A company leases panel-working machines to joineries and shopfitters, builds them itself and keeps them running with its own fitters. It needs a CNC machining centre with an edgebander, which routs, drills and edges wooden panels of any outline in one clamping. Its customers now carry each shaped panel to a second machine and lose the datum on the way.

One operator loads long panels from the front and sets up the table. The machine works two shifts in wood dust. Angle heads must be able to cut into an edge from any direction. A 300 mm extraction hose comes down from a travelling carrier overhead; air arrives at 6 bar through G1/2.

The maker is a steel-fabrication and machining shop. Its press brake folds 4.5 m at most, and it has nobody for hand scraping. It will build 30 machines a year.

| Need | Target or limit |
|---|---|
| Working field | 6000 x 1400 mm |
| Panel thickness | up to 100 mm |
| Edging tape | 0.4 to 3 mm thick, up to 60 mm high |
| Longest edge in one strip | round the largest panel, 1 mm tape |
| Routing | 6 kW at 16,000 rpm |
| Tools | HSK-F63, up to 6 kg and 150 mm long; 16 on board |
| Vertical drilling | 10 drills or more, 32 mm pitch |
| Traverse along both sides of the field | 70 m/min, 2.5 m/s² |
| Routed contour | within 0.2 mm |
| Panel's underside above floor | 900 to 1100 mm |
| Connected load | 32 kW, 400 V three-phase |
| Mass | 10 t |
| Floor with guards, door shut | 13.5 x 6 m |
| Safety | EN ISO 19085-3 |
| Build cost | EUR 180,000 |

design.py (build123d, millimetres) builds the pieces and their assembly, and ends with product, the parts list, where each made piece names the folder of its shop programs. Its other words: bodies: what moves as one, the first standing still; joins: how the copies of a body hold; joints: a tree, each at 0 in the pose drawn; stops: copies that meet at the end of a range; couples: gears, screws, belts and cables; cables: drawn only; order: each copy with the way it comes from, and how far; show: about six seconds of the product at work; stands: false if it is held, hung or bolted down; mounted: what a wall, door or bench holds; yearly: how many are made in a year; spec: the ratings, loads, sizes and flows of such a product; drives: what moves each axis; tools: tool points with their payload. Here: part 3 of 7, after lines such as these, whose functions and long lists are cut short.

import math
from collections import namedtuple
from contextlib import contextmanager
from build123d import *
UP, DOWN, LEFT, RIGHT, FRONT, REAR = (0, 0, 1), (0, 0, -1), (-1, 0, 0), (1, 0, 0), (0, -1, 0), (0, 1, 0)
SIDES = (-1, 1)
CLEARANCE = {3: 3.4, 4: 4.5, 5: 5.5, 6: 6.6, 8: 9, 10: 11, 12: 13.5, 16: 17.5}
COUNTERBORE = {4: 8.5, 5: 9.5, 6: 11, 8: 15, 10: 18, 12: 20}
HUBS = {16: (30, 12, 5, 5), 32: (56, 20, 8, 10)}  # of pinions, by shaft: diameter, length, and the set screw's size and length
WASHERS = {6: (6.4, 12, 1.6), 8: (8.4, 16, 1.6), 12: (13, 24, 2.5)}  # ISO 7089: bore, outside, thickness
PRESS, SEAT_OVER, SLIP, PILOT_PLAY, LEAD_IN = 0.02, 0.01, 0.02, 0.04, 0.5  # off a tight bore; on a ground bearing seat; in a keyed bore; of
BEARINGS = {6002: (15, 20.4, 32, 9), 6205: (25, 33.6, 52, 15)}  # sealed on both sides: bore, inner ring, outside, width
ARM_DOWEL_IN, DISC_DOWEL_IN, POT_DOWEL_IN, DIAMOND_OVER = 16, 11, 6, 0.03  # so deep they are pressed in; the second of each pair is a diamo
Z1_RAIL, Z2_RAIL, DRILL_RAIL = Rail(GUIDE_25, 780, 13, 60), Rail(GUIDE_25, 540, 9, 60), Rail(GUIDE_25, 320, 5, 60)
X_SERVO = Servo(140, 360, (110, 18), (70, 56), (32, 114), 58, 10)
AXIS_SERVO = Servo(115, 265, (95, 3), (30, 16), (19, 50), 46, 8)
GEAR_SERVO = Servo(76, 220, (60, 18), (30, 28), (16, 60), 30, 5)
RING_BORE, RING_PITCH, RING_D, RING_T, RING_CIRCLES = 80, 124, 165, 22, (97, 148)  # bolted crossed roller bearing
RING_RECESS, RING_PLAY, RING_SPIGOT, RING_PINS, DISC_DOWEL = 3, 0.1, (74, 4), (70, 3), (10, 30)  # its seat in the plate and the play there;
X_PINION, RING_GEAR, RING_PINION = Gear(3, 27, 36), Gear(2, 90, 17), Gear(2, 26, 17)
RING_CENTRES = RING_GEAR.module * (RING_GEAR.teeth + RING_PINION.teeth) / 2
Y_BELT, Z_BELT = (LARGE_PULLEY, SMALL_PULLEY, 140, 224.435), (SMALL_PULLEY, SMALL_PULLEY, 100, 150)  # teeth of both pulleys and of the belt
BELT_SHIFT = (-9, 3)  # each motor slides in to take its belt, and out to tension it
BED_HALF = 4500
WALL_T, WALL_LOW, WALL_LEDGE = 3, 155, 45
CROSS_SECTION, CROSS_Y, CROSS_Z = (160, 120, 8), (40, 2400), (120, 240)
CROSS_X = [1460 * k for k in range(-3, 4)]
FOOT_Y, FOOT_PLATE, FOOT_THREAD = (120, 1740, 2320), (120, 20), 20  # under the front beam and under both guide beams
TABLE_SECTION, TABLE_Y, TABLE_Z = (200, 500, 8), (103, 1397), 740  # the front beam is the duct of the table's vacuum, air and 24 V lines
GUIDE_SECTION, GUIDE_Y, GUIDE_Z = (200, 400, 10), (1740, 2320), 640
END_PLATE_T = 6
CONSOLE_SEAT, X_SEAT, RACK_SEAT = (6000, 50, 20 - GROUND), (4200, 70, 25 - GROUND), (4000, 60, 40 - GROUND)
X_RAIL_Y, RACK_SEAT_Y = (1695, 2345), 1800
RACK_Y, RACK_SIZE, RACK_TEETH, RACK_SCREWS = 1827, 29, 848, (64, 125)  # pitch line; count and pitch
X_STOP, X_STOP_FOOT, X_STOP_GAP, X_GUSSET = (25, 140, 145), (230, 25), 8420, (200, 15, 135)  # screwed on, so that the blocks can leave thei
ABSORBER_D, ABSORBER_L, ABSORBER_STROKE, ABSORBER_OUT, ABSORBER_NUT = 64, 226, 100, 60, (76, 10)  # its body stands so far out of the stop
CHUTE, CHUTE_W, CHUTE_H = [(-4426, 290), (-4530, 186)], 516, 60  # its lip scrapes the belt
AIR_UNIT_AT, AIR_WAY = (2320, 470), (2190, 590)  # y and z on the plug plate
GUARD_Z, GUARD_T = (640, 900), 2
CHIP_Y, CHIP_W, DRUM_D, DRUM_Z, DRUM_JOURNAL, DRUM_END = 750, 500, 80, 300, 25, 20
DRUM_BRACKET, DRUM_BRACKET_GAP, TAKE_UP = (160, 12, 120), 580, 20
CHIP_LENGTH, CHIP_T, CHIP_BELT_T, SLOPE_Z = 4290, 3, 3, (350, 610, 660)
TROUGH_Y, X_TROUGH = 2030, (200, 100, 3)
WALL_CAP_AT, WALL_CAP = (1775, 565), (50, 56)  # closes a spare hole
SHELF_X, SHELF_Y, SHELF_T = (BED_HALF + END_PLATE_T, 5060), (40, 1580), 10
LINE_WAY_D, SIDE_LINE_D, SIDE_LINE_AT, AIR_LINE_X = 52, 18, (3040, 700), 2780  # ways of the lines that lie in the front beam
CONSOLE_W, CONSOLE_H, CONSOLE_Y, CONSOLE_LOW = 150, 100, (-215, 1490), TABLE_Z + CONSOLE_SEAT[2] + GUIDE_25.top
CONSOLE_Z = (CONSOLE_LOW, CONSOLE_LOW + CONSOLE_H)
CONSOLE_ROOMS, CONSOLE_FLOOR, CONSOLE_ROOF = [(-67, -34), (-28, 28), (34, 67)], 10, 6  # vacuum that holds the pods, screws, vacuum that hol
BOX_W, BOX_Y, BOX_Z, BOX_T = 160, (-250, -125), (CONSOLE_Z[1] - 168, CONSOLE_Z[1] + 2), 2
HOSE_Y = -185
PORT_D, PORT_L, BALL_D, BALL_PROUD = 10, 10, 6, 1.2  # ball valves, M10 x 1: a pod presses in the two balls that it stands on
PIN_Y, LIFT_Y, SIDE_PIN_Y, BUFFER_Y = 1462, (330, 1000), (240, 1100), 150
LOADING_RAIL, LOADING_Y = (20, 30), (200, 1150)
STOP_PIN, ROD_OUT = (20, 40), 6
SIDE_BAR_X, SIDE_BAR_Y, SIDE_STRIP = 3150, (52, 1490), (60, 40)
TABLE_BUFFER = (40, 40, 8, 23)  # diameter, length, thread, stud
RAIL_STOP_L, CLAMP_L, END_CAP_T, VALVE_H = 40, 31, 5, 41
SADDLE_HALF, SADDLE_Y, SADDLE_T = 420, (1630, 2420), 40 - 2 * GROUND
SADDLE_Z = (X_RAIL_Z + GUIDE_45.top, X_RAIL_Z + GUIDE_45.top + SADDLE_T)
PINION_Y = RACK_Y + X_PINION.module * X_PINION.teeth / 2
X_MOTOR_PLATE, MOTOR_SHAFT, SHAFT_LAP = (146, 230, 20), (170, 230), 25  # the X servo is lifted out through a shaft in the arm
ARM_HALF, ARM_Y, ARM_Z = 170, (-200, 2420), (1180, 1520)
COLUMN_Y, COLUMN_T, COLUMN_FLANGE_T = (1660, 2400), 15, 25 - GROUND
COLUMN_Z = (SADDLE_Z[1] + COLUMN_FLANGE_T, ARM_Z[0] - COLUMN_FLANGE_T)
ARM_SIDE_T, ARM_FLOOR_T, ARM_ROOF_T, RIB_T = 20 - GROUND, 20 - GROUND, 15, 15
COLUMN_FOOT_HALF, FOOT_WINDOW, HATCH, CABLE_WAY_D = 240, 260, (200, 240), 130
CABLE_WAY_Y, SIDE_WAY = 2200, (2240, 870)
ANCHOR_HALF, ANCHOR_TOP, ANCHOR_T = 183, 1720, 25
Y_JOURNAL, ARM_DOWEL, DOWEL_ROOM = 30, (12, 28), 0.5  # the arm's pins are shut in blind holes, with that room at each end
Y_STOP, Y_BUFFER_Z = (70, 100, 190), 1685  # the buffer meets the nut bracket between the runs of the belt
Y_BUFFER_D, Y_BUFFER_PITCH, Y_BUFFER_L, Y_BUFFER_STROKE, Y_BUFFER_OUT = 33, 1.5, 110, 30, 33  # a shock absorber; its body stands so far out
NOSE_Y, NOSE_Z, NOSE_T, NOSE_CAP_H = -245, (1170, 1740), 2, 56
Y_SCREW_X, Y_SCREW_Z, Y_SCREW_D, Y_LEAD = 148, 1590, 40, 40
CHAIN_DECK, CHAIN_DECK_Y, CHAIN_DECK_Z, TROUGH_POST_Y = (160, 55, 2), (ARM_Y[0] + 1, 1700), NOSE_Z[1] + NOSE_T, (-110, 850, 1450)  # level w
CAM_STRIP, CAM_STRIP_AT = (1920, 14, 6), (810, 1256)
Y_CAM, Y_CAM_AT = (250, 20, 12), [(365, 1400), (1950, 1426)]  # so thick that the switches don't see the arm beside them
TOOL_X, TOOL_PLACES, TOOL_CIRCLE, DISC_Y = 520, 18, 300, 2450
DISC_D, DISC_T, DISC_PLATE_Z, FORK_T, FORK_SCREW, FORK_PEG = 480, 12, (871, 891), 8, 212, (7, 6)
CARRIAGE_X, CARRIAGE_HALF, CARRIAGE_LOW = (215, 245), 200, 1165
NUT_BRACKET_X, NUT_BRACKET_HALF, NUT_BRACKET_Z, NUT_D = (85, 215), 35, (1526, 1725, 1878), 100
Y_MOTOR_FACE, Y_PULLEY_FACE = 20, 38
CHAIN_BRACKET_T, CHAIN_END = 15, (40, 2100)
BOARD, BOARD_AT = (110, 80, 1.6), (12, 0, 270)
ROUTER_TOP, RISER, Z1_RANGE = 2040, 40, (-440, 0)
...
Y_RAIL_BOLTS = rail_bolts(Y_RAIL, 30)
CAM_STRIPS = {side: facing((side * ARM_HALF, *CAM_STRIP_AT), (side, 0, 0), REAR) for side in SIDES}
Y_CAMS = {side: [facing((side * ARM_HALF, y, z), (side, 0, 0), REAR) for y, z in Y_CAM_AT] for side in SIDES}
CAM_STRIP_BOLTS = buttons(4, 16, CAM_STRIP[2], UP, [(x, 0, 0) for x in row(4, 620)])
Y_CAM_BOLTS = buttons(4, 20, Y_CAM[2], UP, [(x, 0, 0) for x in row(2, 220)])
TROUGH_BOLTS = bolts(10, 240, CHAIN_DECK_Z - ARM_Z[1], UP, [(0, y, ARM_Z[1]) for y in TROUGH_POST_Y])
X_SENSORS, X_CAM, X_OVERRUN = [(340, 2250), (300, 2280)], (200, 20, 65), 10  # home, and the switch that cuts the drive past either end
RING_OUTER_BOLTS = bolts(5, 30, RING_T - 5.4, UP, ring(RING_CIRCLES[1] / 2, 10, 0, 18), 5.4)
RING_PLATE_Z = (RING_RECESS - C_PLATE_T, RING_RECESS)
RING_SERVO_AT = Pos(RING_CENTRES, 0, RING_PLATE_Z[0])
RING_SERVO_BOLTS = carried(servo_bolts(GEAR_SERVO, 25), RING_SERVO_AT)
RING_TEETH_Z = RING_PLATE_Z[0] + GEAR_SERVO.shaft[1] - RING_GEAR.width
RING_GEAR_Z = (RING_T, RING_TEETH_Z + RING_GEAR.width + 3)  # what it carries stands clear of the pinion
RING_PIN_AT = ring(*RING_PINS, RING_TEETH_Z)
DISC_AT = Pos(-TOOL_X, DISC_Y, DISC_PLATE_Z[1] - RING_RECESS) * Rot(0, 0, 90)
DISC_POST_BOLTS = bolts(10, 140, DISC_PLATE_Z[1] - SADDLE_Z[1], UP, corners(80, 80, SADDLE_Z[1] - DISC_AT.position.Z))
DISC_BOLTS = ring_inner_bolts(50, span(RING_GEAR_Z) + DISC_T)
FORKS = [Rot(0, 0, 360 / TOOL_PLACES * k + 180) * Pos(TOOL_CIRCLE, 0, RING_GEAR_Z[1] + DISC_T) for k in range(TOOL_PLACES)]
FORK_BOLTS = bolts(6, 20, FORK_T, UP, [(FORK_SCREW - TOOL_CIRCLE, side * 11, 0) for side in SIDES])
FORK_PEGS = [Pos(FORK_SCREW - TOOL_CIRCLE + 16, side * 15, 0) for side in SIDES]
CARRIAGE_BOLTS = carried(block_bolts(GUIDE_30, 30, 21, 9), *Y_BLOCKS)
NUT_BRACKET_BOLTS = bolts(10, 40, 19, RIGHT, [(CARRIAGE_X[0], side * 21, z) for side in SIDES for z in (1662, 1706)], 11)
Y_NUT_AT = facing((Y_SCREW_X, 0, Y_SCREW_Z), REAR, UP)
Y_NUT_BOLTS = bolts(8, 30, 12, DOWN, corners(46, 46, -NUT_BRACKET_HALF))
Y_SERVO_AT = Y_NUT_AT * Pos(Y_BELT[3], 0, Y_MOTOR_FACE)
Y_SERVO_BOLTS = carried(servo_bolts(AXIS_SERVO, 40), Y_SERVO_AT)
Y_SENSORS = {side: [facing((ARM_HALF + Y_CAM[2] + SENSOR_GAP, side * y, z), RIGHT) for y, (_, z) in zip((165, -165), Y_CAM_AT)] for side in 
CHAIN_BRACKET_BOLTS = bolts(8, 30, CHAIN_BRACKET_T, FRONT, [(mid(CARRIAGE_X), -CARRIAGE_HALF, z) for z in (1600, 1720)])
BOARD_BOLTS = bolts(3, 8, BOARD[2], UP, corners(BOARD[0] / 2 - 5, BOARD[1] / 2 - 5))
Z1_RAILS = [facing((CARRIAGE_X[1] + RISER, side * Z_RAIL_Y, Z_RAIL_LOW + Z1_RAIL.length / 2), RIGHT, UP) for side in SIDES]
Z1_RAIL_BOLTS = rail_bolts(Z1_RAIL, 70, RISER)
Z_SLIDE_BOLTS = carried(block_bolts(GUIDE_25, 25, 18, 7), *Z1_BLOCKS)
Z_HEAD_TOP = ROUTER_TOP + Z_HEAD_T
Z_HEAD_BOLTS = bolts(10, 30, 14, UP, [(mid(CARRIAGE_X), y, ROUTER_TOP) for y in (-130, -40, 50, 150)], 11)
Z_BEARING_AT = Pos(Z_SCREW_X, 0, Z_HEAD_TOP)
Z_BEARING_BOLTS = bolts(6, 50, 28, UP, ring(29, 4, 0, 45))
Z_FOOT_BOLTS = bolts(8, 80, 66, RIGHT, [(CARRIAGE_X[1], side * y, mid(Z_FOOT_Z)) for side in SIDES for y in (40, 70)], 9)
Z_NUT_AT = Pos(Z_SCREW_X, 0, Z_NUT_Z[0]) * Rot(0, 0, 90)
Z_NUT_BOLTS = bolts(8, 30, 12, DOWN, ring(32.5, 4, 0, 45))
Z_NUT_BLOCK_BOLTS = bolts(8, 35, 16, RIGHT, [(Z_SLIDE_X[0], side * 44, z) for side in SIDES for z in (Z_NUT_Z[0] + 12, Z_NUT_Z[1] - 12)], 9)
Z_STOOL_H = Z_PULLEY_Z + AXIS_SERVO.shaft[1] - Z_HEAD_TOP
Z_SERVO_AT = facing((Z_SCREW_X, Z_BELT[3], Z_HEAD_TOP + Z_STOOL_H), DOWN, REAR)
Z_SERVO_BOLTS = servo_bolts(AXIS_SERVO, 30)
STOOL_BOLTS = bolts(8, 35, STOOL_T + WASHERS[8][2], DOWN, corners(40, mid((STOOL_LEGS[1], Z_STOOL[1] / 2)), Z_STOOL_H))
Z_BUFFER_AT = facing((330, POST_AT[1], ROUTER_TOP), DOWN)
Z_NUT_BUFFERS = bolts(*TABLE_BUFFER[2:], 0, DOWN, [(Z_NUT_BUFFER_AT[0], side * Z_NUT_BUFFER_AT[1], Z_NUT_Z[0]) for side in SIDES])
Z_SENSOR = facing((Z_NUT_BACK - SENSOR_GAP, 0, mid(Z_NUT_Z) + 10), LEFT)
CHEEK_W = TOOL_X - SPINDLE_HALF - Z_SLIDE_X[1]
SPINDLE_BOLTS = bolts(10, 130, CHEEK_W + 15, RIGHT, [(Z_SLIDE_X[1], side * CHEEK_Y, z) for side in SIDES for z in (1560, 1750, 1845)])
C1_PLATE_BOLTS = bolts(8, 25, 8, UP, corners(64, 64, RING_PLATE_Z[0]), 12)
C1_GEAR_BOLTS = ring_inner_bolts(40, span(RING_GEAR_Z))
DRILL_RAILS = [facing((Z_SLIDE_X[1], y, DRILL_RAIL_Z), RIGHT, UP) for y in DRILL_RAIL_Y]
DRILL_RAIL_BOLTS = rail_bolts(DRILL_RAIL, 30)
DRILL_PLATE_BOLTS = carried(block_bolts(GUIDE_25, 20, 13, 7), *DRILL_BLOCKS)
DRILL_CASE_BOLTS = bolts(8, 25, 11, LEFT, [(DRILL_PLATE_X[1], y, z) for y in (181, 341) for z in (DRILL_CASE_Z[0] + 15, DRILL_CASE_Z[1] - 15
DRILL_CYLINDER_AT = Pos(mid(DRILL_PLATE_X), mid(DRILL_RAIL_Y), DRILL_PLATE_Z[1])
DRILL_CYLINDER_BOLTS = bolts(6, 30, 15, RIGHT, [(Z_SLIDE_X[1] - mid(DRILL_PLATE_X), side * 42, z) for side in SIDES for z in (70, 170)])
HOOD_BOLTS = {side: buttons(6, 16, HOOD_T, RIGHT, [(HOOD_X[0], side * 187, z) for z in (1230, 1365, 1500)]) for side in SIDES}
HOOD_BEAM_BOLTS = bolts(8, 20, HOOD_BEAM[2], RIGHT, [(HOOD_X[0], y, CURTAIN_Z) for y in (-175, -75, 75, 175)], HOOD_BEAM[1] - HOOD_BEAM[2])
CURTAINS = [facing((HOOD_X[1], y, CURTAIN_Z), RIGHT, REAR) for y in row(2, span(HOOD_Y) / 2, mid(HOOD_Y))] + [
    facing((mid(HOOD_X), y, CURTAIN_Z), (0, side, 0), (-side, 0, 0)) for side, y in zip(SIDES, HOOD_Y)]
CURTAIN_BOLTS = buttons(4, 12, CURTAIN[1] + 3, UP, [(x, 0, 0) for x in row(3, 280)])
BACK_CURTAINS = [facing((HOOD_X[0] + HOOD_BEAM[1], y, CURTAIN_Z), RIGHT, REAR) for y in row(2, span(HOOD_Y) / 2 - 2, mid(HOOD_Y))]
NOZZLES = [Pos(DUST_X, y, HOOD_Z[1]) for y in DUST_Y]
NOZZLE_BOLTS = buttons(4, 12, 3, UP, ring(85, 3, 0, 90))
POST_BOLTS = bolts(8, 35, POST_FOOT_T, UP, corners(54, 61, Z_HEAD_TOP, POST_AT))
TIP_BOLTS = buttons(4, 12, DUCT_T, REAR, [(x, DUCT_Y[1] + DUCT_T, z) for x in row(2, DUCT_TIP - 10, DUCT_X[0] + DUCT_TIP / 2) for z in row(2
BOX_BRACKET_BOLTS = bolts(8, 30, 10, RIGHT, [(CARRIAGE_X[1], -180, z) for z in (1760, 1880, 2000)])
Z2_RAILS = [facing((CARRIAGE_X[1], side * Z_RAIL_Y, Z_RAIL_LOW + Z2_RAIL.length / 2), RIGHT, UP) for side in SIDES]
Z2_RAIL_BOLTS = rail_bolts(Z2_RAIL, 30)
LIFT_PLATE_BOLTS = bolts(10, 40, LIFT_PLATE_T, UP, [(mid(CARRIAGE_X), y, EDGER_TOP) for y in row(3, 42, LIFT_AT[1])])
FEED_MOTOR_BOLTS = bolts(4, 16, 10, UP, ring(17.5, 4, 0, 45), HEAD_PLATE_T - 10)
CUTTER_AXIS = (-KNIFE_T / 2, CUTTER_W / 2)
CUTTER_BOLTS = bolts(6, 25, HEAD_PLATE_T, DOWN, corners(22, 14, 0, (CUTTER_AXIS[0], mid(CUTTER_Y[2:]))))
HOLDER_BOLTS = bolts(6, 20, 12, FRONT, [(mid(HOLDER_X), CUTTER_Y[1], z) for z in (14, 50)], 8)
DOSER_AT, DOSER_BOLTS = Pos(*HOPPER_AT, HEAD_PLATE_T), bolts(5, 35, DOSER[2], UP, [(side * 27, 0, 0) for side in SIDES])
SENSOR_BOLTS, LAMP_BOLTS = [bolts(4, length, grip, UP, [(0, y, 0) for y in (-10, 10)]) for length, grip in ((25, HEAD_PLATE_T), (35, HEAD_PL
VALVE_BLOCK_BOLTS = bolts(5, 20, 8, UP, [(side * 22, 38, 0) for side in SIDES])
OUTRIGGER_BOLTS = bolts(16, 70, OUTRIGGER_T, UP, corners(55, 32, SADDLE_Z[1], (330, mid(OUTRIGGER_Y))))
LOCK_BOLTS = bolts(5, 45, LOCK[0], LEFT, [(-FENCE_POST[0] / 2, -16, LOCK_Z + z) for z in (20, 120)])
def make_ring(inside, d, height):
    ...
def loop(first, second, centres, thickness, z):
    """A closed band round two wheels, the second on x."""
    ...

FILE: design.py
def make_cutter_cylinder():
    x, z = CUTTER_AXIS
    with BuildPart() as p:
        plate("Y", CUTTER_Y[2:], (0, CUTTER_W), about(CUTTER_W, x), 5)
        holes([(x, CUTTER_Y[2] + 12, z)], REAR, 50, CUTTER_STROKE + 10)
        holes([(x, CUTTER_Y[2], z)], REAR, 20.1, 12)
        tap(12, CUTTER_BOLTS)
    return p.part


def make_cutter_rod():
    x, z = CUTTER_AXIS
    with BuildPart() as p:
        plate("Y", (CUTTER_Y[1], CUTTER_Y[2] - 0.5), about(CUTTER_W - 4, z), about(CUTTER_W - 4, x), 5)
        pegs([(x, CUTTER_Y[1], z)], REAR, 20, CUTTER_STROKE + 30)
        pegs([(x, CUTTER_Y[2] + 12 + CUTTER_STROKE, z)], REAR, 49.9, 10)
        tap(10, HOLDER_BOLTS)
    return p.part


def make_coil_brake():
    top = COIL_FACE - COIL_PLATE_T - ROLLER_Z[1]
    with BuildPart() as p:
        rod(10, (-14, 0))
        hexagon(BRAKE_D, (0, top - 12))
        rod(BRAKE_D - 4, (0, top))
    return p.part


def make_shoulder_screw():
    head = -SHOULDER_L - 5.5
    with BuildPart() as p:
        turned([(0, head), (6.5, head), (6.5, -SHOULDER_L), (3.98, -SHOULDER_L), (3.98, 0), (3, 0), (3, 11), (0, 11)])  # ISO 7379
        hexagon(4, (head, head + 3.5), CUT)
    return p.part


def make_feed_motor():
    with BuildPart() as p:
        rod(42, (-110, 0))
        bore(PIN_D + 0.1, (-30, 0))
        tap(8, FEED_MOTOR_BOLTS)
    return p.part


def make_feed_shaft():
    with BuildPart() as p:
        rod(PIN_D, (-29.9, HEAD_PLATE_T + 20))
    return p.part


def cross_hole(z):
    holes([(-HUB_D, 0, z + CROSS_PIN_Z)], RIGHT, CROSS_PIN[0], 2 * HUB_D)


def make_sprocket():
    with BuildPart() as p:
        with BuildSketch() as wheel:
            Circle(SPROCKET_TIP / 2)
            with PolarLocations(SPROCKET_TIP / 2 - 1.3, SPROCKET):
                Circle(2.6, mode=CUT)
        extrude(wheel.sketch, 1.4, both=True)
        rod(22, (1.4, 9))
        bore(HUB_D + SLIP, (-2, 9))
        cross_hole(0)
    return p.part


def make_roller_chain():
    with BuildPart() as p:
        loop(SPROCKET_TIP / 2, SPROCKET_TIP / 2, FEED_X - GLUE_X, 2, about(8))
    return p.part


def make_lamp():
    x, y, height = LAMP
    with BuildPart() as p:
        plate("Z", (-height, 0), about(x), about(y), 3)
        block(about(x - 8), (-y / 2, 1 - y / 2), (4 - height, -height / 2), CUT)
        tap(12, LAMP_BOLTS)
    return p.part


def make_lamp_pad():
    with BuildPart() as p:
        block(about(LAMP[0]), about(LAMP[1]), (0, LAMP_PAD_T))
        clear(LAMP_BOLTS)
    return p.part


def make_tape_sensor():
    x, y, height = TAPE_SENSOR
    with BuildPart() as p:
        plate("Z", (-height, 0), about(x), about(y), 3)
        block((x / 2 - 1, x / 2), about(10), (2 - height, -height / 2), CUT)  # its window, level with the tape
        tap(12, SENSOR_BOLTS)
    return p.part


def make_dosing_valve():
    (x, y, h), (neck, deep), spout = DOSER, HOPPER_NECK, POT_Z[0] + 1 - HEAD_PLATE_T
    with BuildPart() as p:
        plate("Z", (0, h), about(x), about(y), 4)
        rod(HOPPER_BORE + 2, (spout, 0))
        bore(HOPPER_BORE, (spout, h))
        bore(neck, (h - deep, h))
        clear(DOSER_BOLTS)
    return p.part


def make_level_probe():
    with BuildPart() as p:
        turned([(0, -20), (1.5, -20), (1.5, -8), (4, -8), (4, 0), (4.5, 0), (4.5, 30), (0, 30)])
        hexagon(13, (0, 6))
    return p.part


def make_clamp_collar():
    d, h = COIL_COLLAR
    with BuildPart() as p:
        sleeve(COIL_PILOT - 0.1, d, (0, h), 0.5)
        block((0, d), about(2), (0, h), CUT)
    return p.part


def make_valve_block():
    with BuildPart() as p:
        block(about(60), about(90), (0, VALVE_BLOCK_BOLTS.grip))
        for x in row(5, 12):
            block(about(10, x), (-45, 28), (0, 60))
        clear(VALVE_BLOCK_BOLTS)
    return p.part


def make_grommet(hole, inside):
    r = hole / 2 + 0.4
    with BuildPart() as p:
        turned([(inside / 2, -10), (r, -10), (r, 0), (r + 3, 0), (r + 3, 2), (inside / 2, 2)])
    return p.part


def make_heater():
    with BuildPart() as p:
        rod(HEATER[0], (0, HEATER[1]))
    return p.part


# ---- Of the fence
def make_post_cap():
    w, _, wall = FENCE_POST
    with BuildPart() as p:
        plate("Z", (0, 5), about(w), about(w), 2 * wall)
        plate("Z", (-12, 0), about(w - 2 * wall), about(w - 2 * wall), wall)
    return p.part


def make_mesh(pitch, top):
    width, height = pitch - FENCE_POST[0] - FENCE_TUBE[0], top - FENCE_LOW - 2 * FENCE_TUBE[0]
    bars = [round(size / step) for size, step in zip((width, height), MESH_PITCH)]
    with BuildPart() as p:
        with BuildSketch() as grid:
            Rectangle(width + MESH_WIRE, height + MESH_WIRE)
            with GridLocations(width / bars[0], height / bars[1], *bars):
                Rectangle(width / bars[0] - MESH_WIRE, height / bars[1] - MESH_WIRE, mode=CUT)
        extrude(grid.sketch, MESH_WIRE)
    return p.part


def make_mat():
    with BuildPart() as p:
        plate("Z", (0, MAT[2]), about(MAT[0] - 4), about(MAT[1]))
        chamfer(p.edges().group_by(Axis.Z)[-1], 2)
    return p.part


def make_hinge_half(leaf):
    """Its flag is welded to the post (-1) or to the door (1). The post's half has the pin, and a lug that ends the swing."""
    (d, length), r = DOOR_HINGE, DOOR_HINGE[0] / 2
    z = (0, leaf * length / 2)
    with BuildPart() as p:
        rod(d, z)
        block((0, leaf * 17), (-r - 2, 2 - r), z)
        if leaf > 0:
            bore(r + 0.1, (0, length / 4 + 1))
        else:
            rod(r, (0, length / 4))
            block((0, r - 2), (0, 2 * r), (-length / 4, -1))
            block((0, r - 2), (r + 1, 2 * r), (-1, length / 4))
    return p.part


def make_door_lock():
    (w, depth, h), face = LOCK, -FENCE_POST[0] / 2
    with BuildPart() as p:
        plate("X", (face - w, face), (-3 - depth, -3), (LOCK_Z, LOCK_Z + h), 3)
        block(about(22, face - w / 2 - 3), (-36, -3), about(5, LOCK_Z + h - 25), CUT)
        clear(LOCK_BOLTS)
    return p.part


def make_lock_tongue():
    x, z = -FENCE_POST[0] / 2 - DOOR_GAP - FENCE_TUBE[0] / 2, LOCK_Z + LOCK[2] - 25
    with BuildPart() as p:
        block(about(22, x), (-3, 0), about(40, z))
        block(about(12, x), (-32, 0), about(3, z))
    return p.part


# ================================================================ Bed
def make_cross_member():
    w, h, wall = CROSS_SECTION
    with BuildPart() as p:
        box_section("Y", CROSS_Y, (h, w, wall), (mid(CROSS_Z), 0))
        holes([(0, y, CROSS_Z[0]) for y in FOOT_Y], UP, FOOT_THREAD + 2, wall)
        tap(wall, carried(BELT_MOTOR_BOLTS, Pos(-CROSS_X[0], 0, 0) * BELT_MOTOR_AT))
    return p.part


def make_foot_plate():
    size, t = FOOT_PLATE
    with BuildPart() as p:
        plate("Z", (-t, 0), about(size), about(size), 8)
        bore(FOOT_THREAD, (-t, 0))
    return p.part


def table_beam(y):
    box_section("X", about(BED_HALF), TABLE_SECTION, (y, mid((CROSS_Z[1], TABLE_Z))))


def side_bar_seats(side, y):
    joint = carried(SIDE_BAR_BOLTS, SIDE_BARS[side])
    return seen_from(HALVES[side > 0], joint._replace(seats=[seat for seat in joint.seats if abs(seat.position.Y - y) < TABLE_SECTION[0]]))


def fittings(side):
    """Thread size and places of the fittings in one half of the front."""
    return [(size, [(HALVES[side > 0].inverse() * place).position for place in places[side]]) for size, places in ((20, ELBOWS), (12, GLANDS))]


def make_front_beam(side):
    half, wall = HALVES[side > 0], TABLE_SECTION[2]
    with BuildPart() as p:
        table_beam(TABLE_Y[0])
        tap(wall, seen_from(half, WALL_BOLTS[side]), side_bar_seats(side, TABLE_Y[0]))
        for size, points in fittings(side):
            holes(points, REAR, size, WALL_T + wall)
        holes([(half.inverse() * Pos(side * SIDE_LINE_AT[0], TABLE_Y[0] + TABLE_SECTION[0] / 2, SIDE_LINE_AT[1])).position], FRONT, SIDE_LINE_D, wall)
        holes([(half.inverse() * Pos(side * AIR_LINE_X, TABLE_Y[0], CROSS_Z[1])).position], UP, SIDE_LINE_D, wall)
        if side > 0:
            holes([(half.inverse() * WALL_CAP_PLACE).position], REAR, WALL_CAP[0], WALL_T + wall)
            holes([(half.inverse() * way).position for way in LINE_WAYS.values()], DOWN, LINE_WAY_D, wall)
            tap(wall, seen_from(half, WALL_EDGE_BOLTS), seen_from(half, carried(MANIFOLD_BOLTS, MANIFOLD_AT)), seen_from(half, carried(DESK_BOLTS, DESK_AT)))
            tap(WALL_T + wall, seen_from(half, carried(STOP_BOLTS, STOP_AT[0])))
    return p.part


def make_rear_beam():
    with BuildPart() as p:
        table_beam(TABLE_Y[1])
        tap(TABLE_SECTION[2], GUARD_BOLTS, *(side_bar_seats(side, TABLE_Y[1]) for side in SIDES))
    return p.part


def make_guide_beam(stop=False):
    with BuildPart() as p:
        box_section("X", about(BED_HALF), GUIDE_SECTION, (0, mid((CROSS_Z[1], GUIDE_Z))))
        if stop:
            tap(GUIDE_SECTION[2], carried(X_STOP_BOLTS, Pos((X_STOP_GAP - BED_HALF) / 2, 0, GUIDE_Z)))
    return p.part


def make_end_plate(plugs=False):
    rear, ends = GUIDE_Y[1] + GUIDE_SECTION[0] / 2, (0, END_PLATE_T)
    with BuildPart() as p:
        slab("X", ends, [(0, CROSS_Z[0]), (rear, CROSS_Z[0]), (rear, GUIDE_Z), (TABLE_REAR + 100, GUIDE_Z), (TABLE_REAR, TABLE_Z), (0, TABLE_Z)], 4)
        if plugs:
            for place in PLUG_AT:
                plate("X", ends, about(PLUG_WINDOW[0], place.position.Y), about(PLUG_WINDOW[1], place.position.Z), 4, CUT)
            holes([(0, *AIR_WAY)], RIGHT, SIDE_LINE_D, END_PLATE_T)
            tap(END_PLATE_T, *(seen_from(Pos(BED_HALF, 0, 0), joint) for joint in (carried(PLUG_BOLTS, *PLUG_AT), carried(AIR_UNIT_BOLTS, AIR_UNIT_PLACE))))
        else:
            plate("X", ends, about(CHUTE_W, CHIP_Y), (CHUTE[1][1] - 10, DRUM_Z + 180), 6, CUT)  # the chips leave here
    return p.part


def flat_seat(size):
    length, w, t = size
    block(about(length), about(w), (-t, 0))


def half_of(joint, seat, shift=0):
    return carried(joint._replace(seats=[place for place in joint.seats if place.position.X > 0]), Pos(-seat[0] / 2, shift, 0))

def make_console_seat():
    with BuildPart() as p:
        flat_seat(CONSOLE_SEAT)
        tap(CONSOLE_SEAT[2], CONSOLE_RAIL_BOLTS)
    return p.part


def make_x_seat():
    with BuildPart() as p:
        flat_seat(X_SEAT)
        tap(X_SEAT[2], half_of(X_RAIL_BOLTS, X_SEAT))
    return p.part


def make_rack_seat():
    with BuildPart() as p:
        flat_seat(RACK_SEAT)
        tap_blind(half_of(RACK_BOLTS, RACK_SEAT, RACK_Y - RACK_SEAT_Y))
    return p.part


def make_shoulder(size):
    """Its ground face is y = 0; it is welded along its back only."""
    with BuildPart() as p:
        block(about(size[0]), (-size[1], 0), (0, size[2]))
    return p.part


def make_chip_chute():
    with BuildPart() as p:
        channel("X", (0, round(math.dist(*CHUTE))), about(CHUTE_W), (-CHIP_T, CHUTE_H), CHIP_T)
    return p.part


def make_chip_slope():
    beam = TABLE_Y[0] + TABLE_SECTION[0] / 2 - CHIP_Y
    with BuildPart() as p:
        folded("X", about(CHIP_LENGTH), [(beam, SLOPE_Z[2]), (beam, SLOPE_Z[1]), (20 - CHIP_W / 2, SLOPE_Z[0])], CHIP_T)
    return p.part


def make_belt_bed():
    with BuildPart() as p:
        channel("X", about(CHIP_LENGTH / 2), about(DRUM_BRACKET_GAP), (DRUM_Z + DRUM_D / 2 - 1, CROSS_Z[1]), CHIP_T)
    return p.part


def make_x_chain_trough():
    w, h, t = X_TROUGH
    with BuildPart() as p:
        channel("X", about(CHIP_LENGTH / 2), about(w), (0, h), t)
    return p.part


def make_drum_bracket():
    w, t, h = DRUM_BRACKET
    with BuildPart() as p:
        plate("Z", (-t, 0), about(w), about(h), 4)
        plate("Z", (-t, 0), about(DRUM_JOURNAL + TAKE_UP + 2), (-20, h), 19, CUT)
        slots([seat.position for seat in DRUM_BEARING_BOLTS.seats], CLEARANCE[12], TAKE_UP, (-t, 0))
    return p.part


def make_x_stop():
    t, w, h = X_STOP
    with BuildPart() as p:
        block((0, t), about(w), (X_STOP_FOOT[1], X_STOP_FOOT[1] + h))
        holes([ABSORBER_AT.position], RIGHT, ABSORBER_D + 0.5, t)
    return p.part


def make_x_stop_foot():
    length, t = X_STOP_FOOT
    with BuildPart() as p:
        plate("Z", (0, t), (-5, length), about(X_STOP[1] + 10), 4)
        clear(X_STOP_BOLTS)
    return p.part


def make_x_gusset():
    length, t, h = X_GUSSET
    with BuildPart() as p:
        slab("Y", about(t), [(0, 0), (0, length), (20, length), (h, 20), (h, 0)])
    return p.part


def make_x_cam():
    length, t, h = X_CAM
    with BuildPart() as p:
        plate("Y", about(t), (0, h), about(length), 4)
    return p.part


def make_pump_shelf():
    z = (CROSS_Z[0], CROSS_Z[0] + SHELF_T)
    with BuildPart() as p:
        plate("Z", z, SHELF_X, SHELF_Y, 10)
        holes([(x, y, z[0]) for x, y in FEET if x > BED_HALF], UP, FOOT_THREAD + 2, SHELF_T)
        tap(SHELF_T, carried(PUMP_BOLTS, *PUMPS))
    return p.part


def make_wall(side):
    half, top = HALVES[side > 0], TABLE_Z + WALL_T
    with BuildPart() as p:
        folded("X", about(BED_HALF - 2), [(WALL_LEDGE, top), (0, top), (0, WALL_LOW)], WALL_T)
        clear(seen_from(half, WALL_BOLTS[side]))
        for size, points in fittings(side):
            holes(points, REAR, size + 1, WALL_T)
        if side > 0:
            clear(seen_from(half, WALL_EDGE_BOLTS), seen_from(half, carried(STOP_BOLTS, STOP_AT[0] * Pos(0, 0, -WALL_T))))
            holes([(half.inverse() * WALL_CAP_PLACE).position], REAR, WALL_CAP[0] + 1, WALL_T)
    return p.part


def make_rear_guard():
    with BuildPart() as p:
        folded("X", about(BED_HALF - 2), [(TABLE_REAR + 100, GUARD_Z[1]), (TABLE_REAR, GUARD_Z[1]), (TABLE_REAR, GUARD_Z[0])], GUARD_T)
        clear(GUARD_BOLTS)
    return p.part


# ================================================================ Table
def table_profile(y, low):
    high = low + span(CONSOLE_Z)
    plate("Y", y, (low, high), about(CONSOLE_W), 3)
    for room in CONSOLE_ROOMS:
        plate("Y", y, (low + CONSOLE_FLOOR, high - CONSOLE_ROOF), room, 3, CUT)


def screw_ways(joint, high):
    """Holes in the roof for the screws of the floor."""
    holes([(seat.position.X, seat.position.Y, high) for seat in joint.seats], DOWN, COUNTERBORE[joint.size], CONSOLE_ROOF)


PROFILE_WALL = CONSOLE_W / 2 - CONSOLE_ROOMS[2][1]


def make_console():
    with BuildPart() as p:
        table_profile(CONSOLE_Y, CONSOLE_Z[0])
        clear(CONSOLE_BOLTS)
        screw_ways(CONSOLE_BOLTS, CONSOLE_Z[1])
        tap(CONSOLE_ROOF, BOX_BOLTS)
        tap(CONSOLE_FLOOR, VALVE_BOLTS)
        tap(PROFILE_WALL, carried(PIN_CYLINDER_BOLTS, *PIN_CYLINDERS))
        holes([(-CONSOLE_W / 2, BUFFER_Y, BUFFER_Z)], RIGHT, TABLE_BUFFER[2], PROFILE_WALL)
        holes([(mid(room), HOSE_Y + 10, CONSOLE_Z[0]) for room in CONSOLE_ROOMS[::2]], UP, 14, CONSOLE_FLOOR)
        holes(sum(PORTS, []), DOWN, PORT_D, CONSOLE_ROOF)
    return p.part


def make_side_bar():
    with BuildPart() as p:
        table_profile(SIDE_BAR_Y, 0)
        clear(SIDE_BAR_BOLTS)
        screw_ways(SIDE_BAR_BOLTS, span(CONSOLE_Z))
        tap(CONSOLE_ROOF, SIDE_STRIP_BOLTS)
        tap(PROFILE_WALL, carried(PIN_CYLINDER_BOLTS, *SIDE_CYLINDERS[-1], *SIDE_CYLINDERS[1]))
        holes([(-CONSOLE_W / 2, BUFFER_Y, BUFFER_Z - TABLE_Z)], RIGHT, TABLE_BUFFER[2], PROFILE_WALL)
    return p.part


def make_side_strip():
    """It keeps chips out of the side bar's screw holes, and panels off its edges."""
    w, h = SIDE_STRIP
    with BuildPart() as p:
        block(about(w), SIDE_BAR_Y, (CONSOLE_H, CONSOLE_H + h))
        clear(SIDE_STRIP_BOLTS)
    return p.part


def make_end_cap():
    with BuildPart() as p:
        plate("Y", (0, END_CAP_T), (0, span(CONSOLE_Z)), about(CONSOLE_W), 3)
    return p.part


def make_console_box():
    with BuildPart() as p:
        tray(about(BOX_W), about(span(BOX_Z)), span(BOX_Y), BOX_T)
        clear(seen_from(BOX_AT, BOX_BOLTS))
        holes([(0, span(BOX_Z) / 2, HOSE_Y - BOX_Y[0])], FRONT, 42, BOX_T)
    return p.part


def make_stop_pin():
    r, h = STOP_PIN[0] / 2, STOP_PIN[1]
    with BuildPart() as p:
        turned([(0, -10), (2.3, -10), (3, -9.3), (3, -2), (2.2, -2), (2.2, 0), (r - 0.5, 0), (r, 0.5), (r, h - 2), (r - 2, h), (0, h)])
    return p.part


def make_loading_rail():
    w, h = LOADING_RAIL
    with BuildPart() as p:
        block(about(w), LOADING_Y, (0, h))
        clear(LOADING_BOLTS)
        holes([(0, y, h) for y in LIFT_Y], DOWN, WASHERS[6][1] + 1, h - LOADING_SEAT)
    return p.part


# ================================================================ Column and arm
def make_saddle():
    ear, notch = about(220, -TOOL_X), about(100, -TOOL_X)
    with BuildPart() as p:
        slab("Z", SADDLE_Z, [(-SADDLE_HALF, SADDLE_Y[0]), (SADDLE_HALF, SADDLE_Y[0]), (SADDLE_HALF, SADDLE_Y[1]), (-SADDLE_HALF + 60, SADDLE_Y[1]), (ear[1], DISC_Y + 110), (notch[1], DISC_Y + 110),
                             (notch[1], DISC_Y + 60), (notch[0], DISC_Y + 60), (notch[0], DISC_Y + 110), (ear[0], DISC_Y + 110), (ear[0], DISC_Y - 110), (-SADDLE_HALF, DISC_Y - 220)], 12)
        bore(100, SADDLE_Z, (0, PINION_Y))
        bore(CABLE_WAY_D, SADDLE_Z, (0, TROUGH_Y + 20))
        holes([(*q, SADDLE_Z[0]) for q in X_SENSORS], UP, 18, SADDLE_T)
        clear(SADDLE_BOLTS)
        tap(span(SADDLE_Z), X_PLATE_BOLTS, COLUMN_BOLTS, OUTRIGGER_BOLTS, carried(DISC_POST_BOLTS, DISC_AT))
    return p.part


def make_x_motor_plate():
    w, depth, t = X_MOTOR_PLATE
    z = (SADDLE_Z[1], SADDLE_Z[1] + t)
    with BuildPart() as p:
        plate("Z", z, about(w), about(depth, PINION_Y), 10)
        seats([X_SERVO_AT.position], DOWN, X_SERVO.pilot[0], t)
        clear(X_PLATE_BOLTS)
        tap(t, X_SERVO_BOLTS)
    return p.part


def make_pinion(gear, shaft):
    hub, length, screw, _ = HUBS[shaft]
    with BuildPart() as p:
        toothed(gear)
        rod(hub, (-length, 0))
        keyed_bore(shaft, (-length, gear.width), SLIP)
        holes([(0, 0, -length / 2)], LEFT, screw, hub)
    return p.part


def make_x_pinion():
    return make_pinion(X_PINION, X_SERVO.shaft[0])


def make_column_foot():
    z = (SADDLE_Z[1], COLUMN_Z[0])
    with BuildPart() as p:
        plate("Z", z, about(2 * COLUMN_FOOT_HALF), (COLUMN_Y[0] - 15, COLUMN_Y[1] + 15), 15)
        plate("Z", z, about(FOOT_WINDOW), about(span(COLUMN_Y) - 80, mid(COLUMN_Y)), 15, CUT)
        holes([seat.position + (0, 0, SADDLE_T) for seat in SADDLE_BOLTS.seats if abs(seat.position.X) < COLUMN_FOOT_HALF], UP, 19, span(z))  # room for the heads of the blocks' screws
        clear(COLUMN_BOLTS)
    return p.part


def make_column_side():
    with BuildPart() as p:
        block((0, COLUMN_T), COLUMN_Y, COLUMN_Z)
        holes([(0, *SIDE_WAY)], RIGHT, 50, COLUMN_T)
    return p.part


def make_column_wall(hatch=False):
    y = (COLUMN_Y[1] - COLUMN_T, COLUMN_Y[1]) if hatch else (COLUMN_Y[0], COLUMN_Y[0] + COLUMN_T)
    with BuildPart() as p:
        block(about(2 * (ARM_HALF - COLUMN_T)), y, COLUMN_Z)
        if hatch:
            plate("Y", y, about(HATCH[1], mid(COLUMN_Z)), about(HATCH[0]), 20, CUT)
            tap(COLUMN_T, HATCH_BOLTS)
    return p.part


def ways_up(z):
    """For the cables and for the X servo."""
    bore(CABLE_WAY_D, z, (0, CABLE_WAY_Y))
    plate("Z", z, about(MOTOR_SHAFT[0]), about(MOTOR_SHAFT[1], PINION_Y), 20, CUT)


def make_column_head():
    z = (COLUMN_Z[1], ARM_Z[0])
    with BuildPart() as p:
        block(about(2 * ARM_HALF), COLUMN_Y, z)
        ways_up(z)
        blind_holes([(*q, z[1]) for q in ARM_DOWELS], DOWN, ARM_DOWEL[0], ARM_DOWEL_IN + DOWEL_ROOM)
        clear(ARM_BOLTS)
    return p.part


def make_hatch():
    with BuildPart() as p:
        plate("Y", (COLUMN_Y[1], COLUMN_Y[1] + HATCH_BOLTS.grip), about(HATCH[1] + 70, mid(COLUMN_Z)), about(HATCH[0] + 70), 8)
        for z in row(6, 30, mid(COLUMN_Z)):
            plate("Y", about(10, COLUMN_Y[1]), about(8, z), about(150), 3, CUT)
        clear(HATCH_BOLTS)
    return p.part


ARM_INSIDE = about(2 * (ARM_HALF - ARM_SIDE_T))


def make_arm_side(side=1):
    with BuildPart() as p:
        block((side * (ARM_HALF - ARM_SIDE_T), side * ARM_HALF), ARM_Y, ARM_Z)
        tap(ARM_SIDE_T, carried(Y_RAIL_BOLTS, *Y_RAILS[side]), carried(CAM_STRIP_BOLTS, CAM_STRIPS[side]), carried(Y_CAM_BOLTS, *Y_CAMS[side]))
    return p.part


def make_arm_floor():
    z = (ARM_Z[0], ARM_Z[0] + ARM_FLOOR_T)
    with BuildPart() as p:
        block(ARM_INSIDE, ARM_Y, z)
        ways_up(z)
        blind_holes([(*q, z[0]) for q in ARM_DOWELS], UP, ARM_DOWEL[0], ARM_DOWEL[1] - ARM_DOWEL_IN + DOWEL_ROOM)
        tap(ARM_FLOOR_T, ARM_BOLTS)
    return p.part


def make_arm_roof():
    z = (ARM_Z[1] - ARM_ROOF_T, ARM_Z[1])
    with BuildPart() as p:
        block(ARM_INSIDE, ARM_Y, z)
        ways_up(z)
        tap(ARM_ROOF_T, TROUGH_BOLTS, SHAFT_BOLTS)
    return p.part


def make_shaft_cover():
    with BuildPart() as p:
        plate("Z", (ARM_Z[1], ARM_Z[1] + SHAFT_BOLTS.grip), about(MOTOR_SHAFT[0] + 2 * SHAFT_LAP), about(MOTOR_SHAFT[1] + 2 * SHAFT_LAP, PINION_Y), 8)
        clear(SHAFT_BOLTS)
    return p.part


def make_arm_rib(end=False):
    z = (ARM_Z[0] + ARM_FLOOR_T, ARM_Z[1] - ARM_ROOF_T)
    with BuildPart() as p:
        block(ARM_INSIDE, (0, RIB_T), z)
        if end:
            tap(RIB_T, ANCHOR_BOLTS)
        else:
            holes([(0, 0, mid(z))], REAR, CABLE_WAY_D, RIB_T)
    return p.part


def make_anchor_plate():
    with BuildPart() as p:
        plate("Y", (-ANCHOR_T, 0), (ARM_Z[0], ANCHOR_TOP), about(2 * ANCHOR_HALF), 10)
        holes([(side * Y_SCREW_X, 0, Y_SCREW_Z) for side in SIDES], FRONT, Y_JOURNAL + 0.5, ANCHOR_T)
        clear(ANCHOR_BOLTS, carried(Y_STOP_BOLTS, *Y_STOPS))
        tap_blind(*NOSE_BOLTS, *CAP_BOLTS)
    return p.part


def make_y_stop():
    w, length, h = Y_STOP
    with BuildPart() as p:
        block(about(w), (0, length), (ANCHOR_TOP - h, ANCHOR_TOP))
        holes([(0, 0, Y_SCREW_Z)], REAR, Y_SCREW_D + 4, length)
        holes([(0, 0, Y_BUFFER_Z)], REAR, Y_BUFFER_D, length)
        tap_blind(Y_STOP_BOLTS)
    return p.part


def make_nose_cover():
    with BuildPart() as p:
        tray(about(2 * (ANCHOR_HALF + NOSE_T)), about(span(NOSE_Z)), ARM_Y[0] - NOSE_Y, NOSE_T)
        clear(*(seen_from(NOSE_AT, carried(joint, ANCHORS[0])) for joint in NOSE_BOLTS + CAP_BOLTS))
    return p.part


def make_nose_cap():
    t, half, front, top = NOSE_T, ANCHOR_HALF + 2 * NOSE_T, NOSE_Y - 2 * NOSE_T, CHAIN_DECK_Z
    with BuildPart() as p:
        folded("Y", (front + 2 * t, ARM_Y[0]), [(top - NOSE_CAP_H, -half), (top, -half), (top, half), (top - NOSE_CAP_H, half)], t)
        folded("X", about(2 * (half - 2 * t)), [(ARM_Y[0], top), (front, top), (front, top - NOSE_CAP_H)], t)
        clear(*(carried(joint, ANCHORS[0]) for joint in CAP_BOLTS))
    return p.part


def make_strip(size, joint):
    with BuildPart() as p:
        block(about(size[0]), about(size[1]), (0, size[2]))
        clear(joint)
    return p.part


def make_cam_strip():
    return make_strip(CAM_STRIP, CAM_STRIP_BOLTS)


def make_y_cam():
    return make_strip(Y_CAM, Y_CAM_BOLTS)


def make_spacer(length):
    return make_ring(SPACER_POST[1], SPACER_POST[0], length)


def make_trough_post():
    return make_spacer(CHAIN_DECK_Z - CHAIN_DECK[2] - ARM_Z[1])


def make_y_chain_trough():
    w, h, t = CHAIN_DECK
    with BuildPart() as p:
        folded("Y", CHAIN_DECK_Y, [(CHAIN_DECK_Z - h, -w / 2), (CHAIN_DECK_Z, -w / 2), (CHAIN_DECK_Z, w / 2), (CHAIN_DECK_Z - h, w / 2)], t)
        clear(TROUGH_BOLTS)
    return p.part


# ---- Turning rings of the tool disc and of both C axes
def ring_seat(place):
    """What a plate needs for the crossed roller bearing and its servo."""
    seats([(place * Pos(0, 0, RING_RECESS)).position], -place.z_axis.direction, RING_D + RING_PLAY, RING_RECESS)
    holes([place.position], -place.z_axis.direction, RING_PITCH + 4, C_PLATE_T)
    seats([(place * RING_SERVO_AT).position], place.z_axis.direction, GEAR_SERVO.pilot[0], C_PLATE_T)
    tap(C_PLATE_T, carried(RING_OUTER_BOLTS, place), carried(RING_SERVO_BOLTS, place))


def make_ring_plate(fastening):
    with BuildPart() as p:
        plate("Z", RING_PLATE_Z, (-95, RING_CENTRES + 44), about(190), 12)
        ring_seat(Location())
        clear(fastening)
    return p.part


def make_disc_plate():
    return make_ring_plate(DISC_POST_BOLTS)


def make_c1_plate():
    return make_ring_plate(C1_PLATE_BOLTS)


def make_disc_post():
    return make_spacer(DISC_PLATE_Z[0] - SADDLE_Z[1])


def make_ring_gear():
    inside, length = RING_SPIGOT
    with BuildPart() as p:
        toothed(RING_GEAR, RING_TEETH_Z)
        rod(RING_PITCH - 6, RING_GEAR_Z)
        r, low = (RING_BORE - SLIP) / 2, RING_T - length
        turned([(0, low), (r - LEAD_IN, low), (r, low + LEAD_IN), (r, RING_T), (0, RING_T)])
        bore(inside, (low, RING_GEAR_Z[1]))
        clear(C1_GEAR_BOLTS)
        holes(RING_PIN_AT, UP, DISC_DOWEL[0], RING_GEAR.width)  # for the torque pins of angle heads, and for the tool disc's dowels
    return p.part


def make_ring_pinion():
    return make_pinion(RING_PINION, GEAR_SERVO.shaft[0])


def make_tool_disc():
    z = (RING_GEAR_Z[1], RING_GEAR_Z[1] + DISC_T)
    with BuildPart() as p:
        sleeve(RING_BORE - 10, DISC_D, z)
        holes(ring(DISC_D / 3.5, 6, z[0]), UP, 80, DISC_T)
        holes([(x, y, z[0]) for x, y, _ in RING_PIN_AT[:2]], UP, DISC_DOWEL[0], DISC_T)
        holes([(fork * peg).position for fork in FORKS for peg in FORK_PEGS], DOWN, FORK_PEG[0], DISC_T)
        clear(DISC_BOLTS)
        tap(DISC_T, carried(FORK_BOLTS, *FORKS))
    return p.part


# ================================================================ Carriages
CARRIAGE_T = span(CARRIAGE_X)


def carriage_plate(top, side):
    plate("X", CARRIAGE_X, about(2 * CARRIAGE_HALF), (CARRIAGE_LOW, top))
    clear(CARRIAGE_BOLTS, NUT_BRACKET_BOLTS)
    holes([place.position for place in Y_SENSORS[side]], RIGHT, 18, 100)
    tap_blind(CHAIN_BRACKET_BOLTS)


def make_router_carriage():
    with BuildPart() as p:
        carriage_plate(ROUTER_TOP, -1)
        holes([Z_SENSOR.position], LEFT, 18, 100)
        tap(CARRIAGE_T, carried(Z1_RAIL_BOLTS, *Z1_RAILS), Z_FOOT_BOLTS, BOX_BRACKET_BOLTS)
        tap_blind(Z_HEAD_BOLTS, HOOD_BEAM_BOLTS, *HOOD_BOLTS.values())
    return p.part


def make_edger_carriage():
    with BuildPart() as p:
        carriage_plate(EDGER_TOP, 1)
        tap_blind(carried(Z2_RAIL_BOLTS, *Z2_RAILS), LIFT_PLATE_BOLTS)
    return p.part


def make_nut_bracket():
    low, step, top = NUT_BRACKET_Z
    with BuildPart() as p:
        block(NUT_BRACKET_X, about(2 * NUT_BRACKET_HALF), (low, step))
        block(NUT_BRACKET_X, (Y_MOTOR_FACE, NUT_BRACKET_HALF), (step, top))
        seats([(Y_SCREW_X, -NUT_BRACKET_HALF, Y_SCREW_Z)], REAR, NUT_D, 2 * NUT_BRACKET_HALF)
        shifted, z = Pos(0, 0, mid(BELT_SHIFT)), (Y_MOTOR_FACE, NUT_BRACKET_HALF)
        slots([(shifted * Y_SERVO_AT).position], AXIS_SERVO.pilot[0] + 1, span(BELT_SHIFT), z, axis="Y")
        slots([(shifted * seat).position for seat in Y_SERVO_BOLTS.seats], CLEARANCE[8], span(BELT_SHIFT), z, axis="Y")
        tap_blind(carried(Y_NUT_BOLTS, Y_NUT_AT), NUT_BRACKET_BOLTS)
    return p.part


def make_chain_bracket():
    low, (x, z) = CHAIN_BRACKET_BOLTS.seats[0].position.Z - 20, CHAIN_END
    with BuildPart() as p:
        slab("Y", (-CARRIAGE_HALF - CHAIN_BRACKET_T, -CARRIAGE_HALF), [(low, CARRIAGE_X[0]), (low, CARRIAGE_X[1]), (z + 40, CARRIAGE_X[1]), (z + 40, x - 36), (z - 40, x - 36), (z - 40, CARRIAGE_X[0] - 60), (z - 140, CARRIAGE_X[0])], 5)
        holes([(x, -CARRIAGE_HALF, z)], FRONT, 54, CHAIN_BRACKET_T)
        clear(CHAIN_BRACKET_BOLTS)
    return p.part


def make_valve_board():
    with BuildPart() as p:
        block(about(BOARD[0]), about(BOARD[1]), (0, BOARD[2]))
        holes([seat.position for seat in BOARD_BOLTS.seats], UP, 3.2, BOARD[2])
    return p.part


# ---- Routing unit
def make_riser():
    with BuildPart() as p:
        block(about(Z1_RAIL.length), about(30), (-RISER, 0))
        clear(Z1_RAIL_BOLTS)
    return p.part


def make_z_head():
    z = (ROUTER_TOP, Z_HEAD_TOP)
    with BuildPart() as p:
        block(Z_HEAD_X, (-CARRIAGE_HALF, Z_BELT[3] + Z_STOOL[0] / 2 + BELT_SHIFT[1]), z)
        bore(44, z, (Z_SCREW_X, 0))
        holes([Z_BUFFER_AT.position], UP, TABLE_BUFFER[2], Z_HEAD_T)
        clear(Z_HEAD_BOLTS)
        tap(Z_HEAD_T, carried(Z_BEARING_BOLTS, Z_BEARING_AT), carried(STOOL_BOLTS, Z_SERVO_AT), POST_BOLTS)
    return p.part


def make_z_foot():
    _, shoulder, d, width = BEARINGS[6205]
    with BuildPart() as p:
        block((CARRIAGE_X[1], CARRIAGE_X[1] + Z_FOOT_BOLTS.grip + Z_FOOT_BOLTS.sunk), about(Z_NUT_W), Z_FOOT_Z)
        seats([(Z_SCREW_X, 0, Z_FOOT_Z[1])], DOWN, d - PRESS, width + 1)
        bore(d - 8, Z_FOOT_Z, (Z_SCREW_X, 0))
        clear(Z_FOOT_BOLTS)
    return p.part

def make_z_nut_block():
    with BuildPart() as p:
        block((Z_NUT_BACK, Z_SLIDE_X[0]), about(Z_NUT_W), Z_NUT_Z)
        seats([Z_NUT_AT.position], UP, 50, span(Z_NUT_Z))
        tap_blind(carried(Z_NUT_BOLTS, Z_NUT_AT), Z_NUT_BLOCK_BOLTS, Z_NUT_BUFFERS)
    return p.part


def make_motor_stool():
    (length, w), foot = Z_STOOL, (Z_STOOL_H - STOOL_T, Z_STOOL_H)
    with BuildPart() as p:
        block(about(length), about(2 * STOOL_LEGS[1]), (0, Z_STOOL_H))
        block(about(length), about(w), foot)
        seats([(0, 0, 0)], UP, AXIS_SERVO.pilot[0], STOOL_T)
        block(about(length), about(2 * STOOL_LEGS[0]), (STOOL_T, Z_STOOL_H), CUT)  # the belt's way
        slots([seat.position - (mid(BELT_SHIFT), 0, 0) for seat in STOOL_BOLTS.seats], CLEARANCE[8], span(BELT_SHIFT), foot)
        tap_blind(Z_SERVO_BOLTS)
    return p.part


def make_z_slide():
    with BuildPart() as p:
        plate("X", Z_SLIDE_X, Z_SLIDE_Y, Z_SLIDE_Z)
        clear(Z_SLIDE_BOLTS, Z_NUT_BLOCK_BOLTS)
        tap(span(Z_SLIDE_X), SPINDLE_BOLTS, carried(DRILL_RAIL_BOLTS, *DRILL_RAILS), carried(DRILL_CYLINDER_BOLTS, DRILL_CYLINDER_AT))
    return p.part


def make_cheek():
    with BuildPart() as p:
        block((Z_SLIDE_X[1], Z_SLIDE_X[1] + CHEEK_W), about(CHEEK_T, CHEEK_Y), CHEEK_Z)
        clear(SPINDLE_BOLTS)
    return p.part


def make_drill_plate():
    with BuildPart() as p:
        block(DRILL_PLATE_X, (DRILL_RAIL_Y[0] - 32, DRILL_RAIL_Y[1] + 42), DRILL_PLATE_Z)
        clear(DRILL_PLATE_BOLTS, DRILL_CASE_BOLTS)
        tap_blind(bolts(12, 18, 0, UP, [DRILL_CYLINDER_AT.position]))
    return p.part


def make_hood():
    t = HOOD_T
    with BuildPart() as p:
        folded("Z", (HOOD_Z[0], HOOD_Z[1] - 2 * t), [(HOOD_X[0] + t, HOOD_Y[0]), (HOOD_X[1], HOOD_Y[0]), (HOOD_X[1], HOOD_Y[1]), (HOOD_X[0] + t, HOOD_Y[1])], t)
        folded("Y", (HOOD_Y[0] + 2 * t, HOOD_Y[1] - 2 * t), [(HOOD_Z[1], HOOD_ROOF_X), (HOOD_Z[1], HOOD_X[1]), (HOOD_Z[0], HOOD_X[1])], t)
        holes([place.position for place in NOZZLES], DOWN, SNOUT[0] - 2 * SNOUT[1], t)
        pass_through(t, carried(NOZZLE_BOLTS, *NOZZLES), carried(CURTAIN_BOLTS, *CURTAINS))
    return p.part


def make_hood_back(side):
    end, low, top = HOOD_Y[side > 0], HOOD_Z[0] + HOOD_BEAM[0], HOOD_Z[1]
    with BuildPart() as p:
        block((HOOD_X[0], HOOD_X[0] + HOOD_T), (side * (CARRIAGE_HALF - 24), end), (low, top - 2 * HOOD_T))
        folded("Y", (HOOD_WAY_Y[side > 0], end), [(low, HOOD_X[0]), (top, HOOD_X[0]), (top, HOOD_ROOF_X)], HOOD_T)
        clear(HOOD_BOLTS[side])
    return p.part


def make_hood_beam():
    h, w, wall = HOOD_BEAM
    with BuildPart() as p:
        box_section("Y", (HOOD_Y[0] + HOOD_T, HOOD_Y[1] - HOOD_T), HOOD_BEAM, (HOOD_Z[0] + h / 2, HOOD_X[0] + w / 2))
        clear(HOOD_BEAM_BOLTS)
        tap(wall, carried(CURTAIN_BOLTS, *BACK_CURTAINS))
    return p.part


def make_snout():
    d, wall = SNOUT
    with BuildPart() as p:
        sleeve(d - 2 * wall, d, (SNOUT_END - d, HOOD_Z[1] - HOOD_T))
        split(bisect_by=Plane(origin=(0, 0, SNOUT_END), z_dir=(1, 0, 1)))
    return p.part


def make_curtain_bar():
    with BuildPart() as p:
        block(about(CURTAIN[0]), about(25), (CURTAIN[1], CURTAIN_BOLTS.grip))
        clear(CURTAIN_BOLTS)
    return p.part


def make_duct_post():
    with BuildPart() as p:
        box_section("Z", (Z_HEAD_TOP + POST_FOOT_T, DUCT_Z[1] - DUCT_T), POST, POST_AT)
    return p.part


def make_post_plate():
    with BuildPart() as p:
        plate("Z", (Z_HEAD_TOP, Z_HEAD_TOP + POST_FOOT_T), about(132, POST_AT[0]), about(146, POST_AT[1]), 8)
        clear(POST_BOLTS)
    return p.part


DUCT_INSIDE = (DUCT_Z[0] + DUCT_T, DUCT_Z[1] - DUCT_T)
DUCT_FLANK = [(DUCT_X[1], DUCT_Y[0]), (DUCT_X[1], DUCT_TAPER), (DUCT_X[0] + DUCT_TIP, DUCT_Y[1])]


def make_duct_floor(roof=False):
    z, (w, _, wall) = (0, DUCT_T), POST
    with BuildPart() as p:
        slab("Z", z, [(DUCT_X[0], DUCT_Y[0]), *DUCT_FLANK, (DUCT_X[0], DUCT_Y[1])])
        if roof:
            for y in BLEED_Y:
                width = DUCT_TIP + round((DUCT_Y[1] - y) * (span(DUCT_X) - DUCT_TIP) / (DUCT_Y[1] - DUCT_TAPER))
                plate("Z", z, (DUCT_X[0] + 12, DUCT_X[0] + width - 16), about(BLEED_SLOT, y), 5, CUT)
        else:
            plate("Z", z, about(w, POST_AT[0]), about(w, POST_AT[1]), 2 * wall, CUT)  # the post runs on to the roof
    return p.part


def make_duct_bulkhead():
    y = POST_AT[1] + POST[1] / 2
    with BuildPart() as p:
        block((DUCT_X[0] + DUCT_T, DUCT_X[1] - DUCT_T), (y, y + DUCT_T), DUCT_INSIDE)
    return p.part


def make_duct_side():
    with BuildPart() as p:
        block((DUCT_X[0], DUCT_X[0] + DUCT_T), DUCT_Y, DUCT_INSIDE)
        holes([(DUCT_X[0], COLLAR_Y, mid(DUCT_Z))], RIGHT, PIPE_D - 30, DUCT_T)
    return p.part


def make_duct_flank():
    with BuildPart() as p:
        folded("Z", DUCT_INSIDE, DUCT_FLANK, DUCT_T)
        holes([(DUCT_X[1], mid(DUST_Y), mid(DUCT_Z))], LEFT, TRUNK_D - 4, DUCT_T)
    return p.part


def make_duct_end():
    with BuildPart() as p:
        plate("Y", (0, DUCT_T), about(span(DUCT_Z) + 2 * DUCT_LIP, mid(DUCT_Z)), (DUCT_X[0] - DUCT_LIP, DUCT_X[1] + DUCT_LIP), 4)
    return p.part


def make_duct_tip(cover=False):
    """A flange, and the cover by which the duct is cleaned."""
    y, x = about(DUCT_T, DUCT_Y[1] + DUCT_T * (cover + 0.5)), DUCT_X[0] + DUCT_TIP / 2
    with BuildPart() as p:
        plate("Y", y, about(span(DUCT_Z) + 2 * TIP_LIP, mid(DUCT_Z)), about(DUCT_TIP + 2 * TIP_LIP, x), 4)
        if cover:
            clear(TIP_BOLTS)
        else:
            plate("Y", y, DUCT_INSIDE, about(DUCT_TIP - 4 * DUCT_T, x), 4, CUT)
            pass_through(DUCT_T, TIP_BOLTS)
    return p.part


def make_duct_spigot():
    return make_ring(TRUNK_D - 4, TRUNK_D, CUFF)


def make_collar():
    with BuildPart() as p:
        tray(about(COLLAR[0]), about(COLLAR[0]), COLLAR[1] - DUCT_T, DUCT_T)
        bore(PIPE_D - 4, (0, DUCT_T))
    return p.part


def make_collar_back():
    z = (COLLAR[1] - DUCT_T, COLLAR[1])
    with BuildPart() as p:
        plate("Z", z, about(COLLAR[0]), about(COLLAR[0]), 4)
        bore(PIPE_D - 30, z)
    return p.part
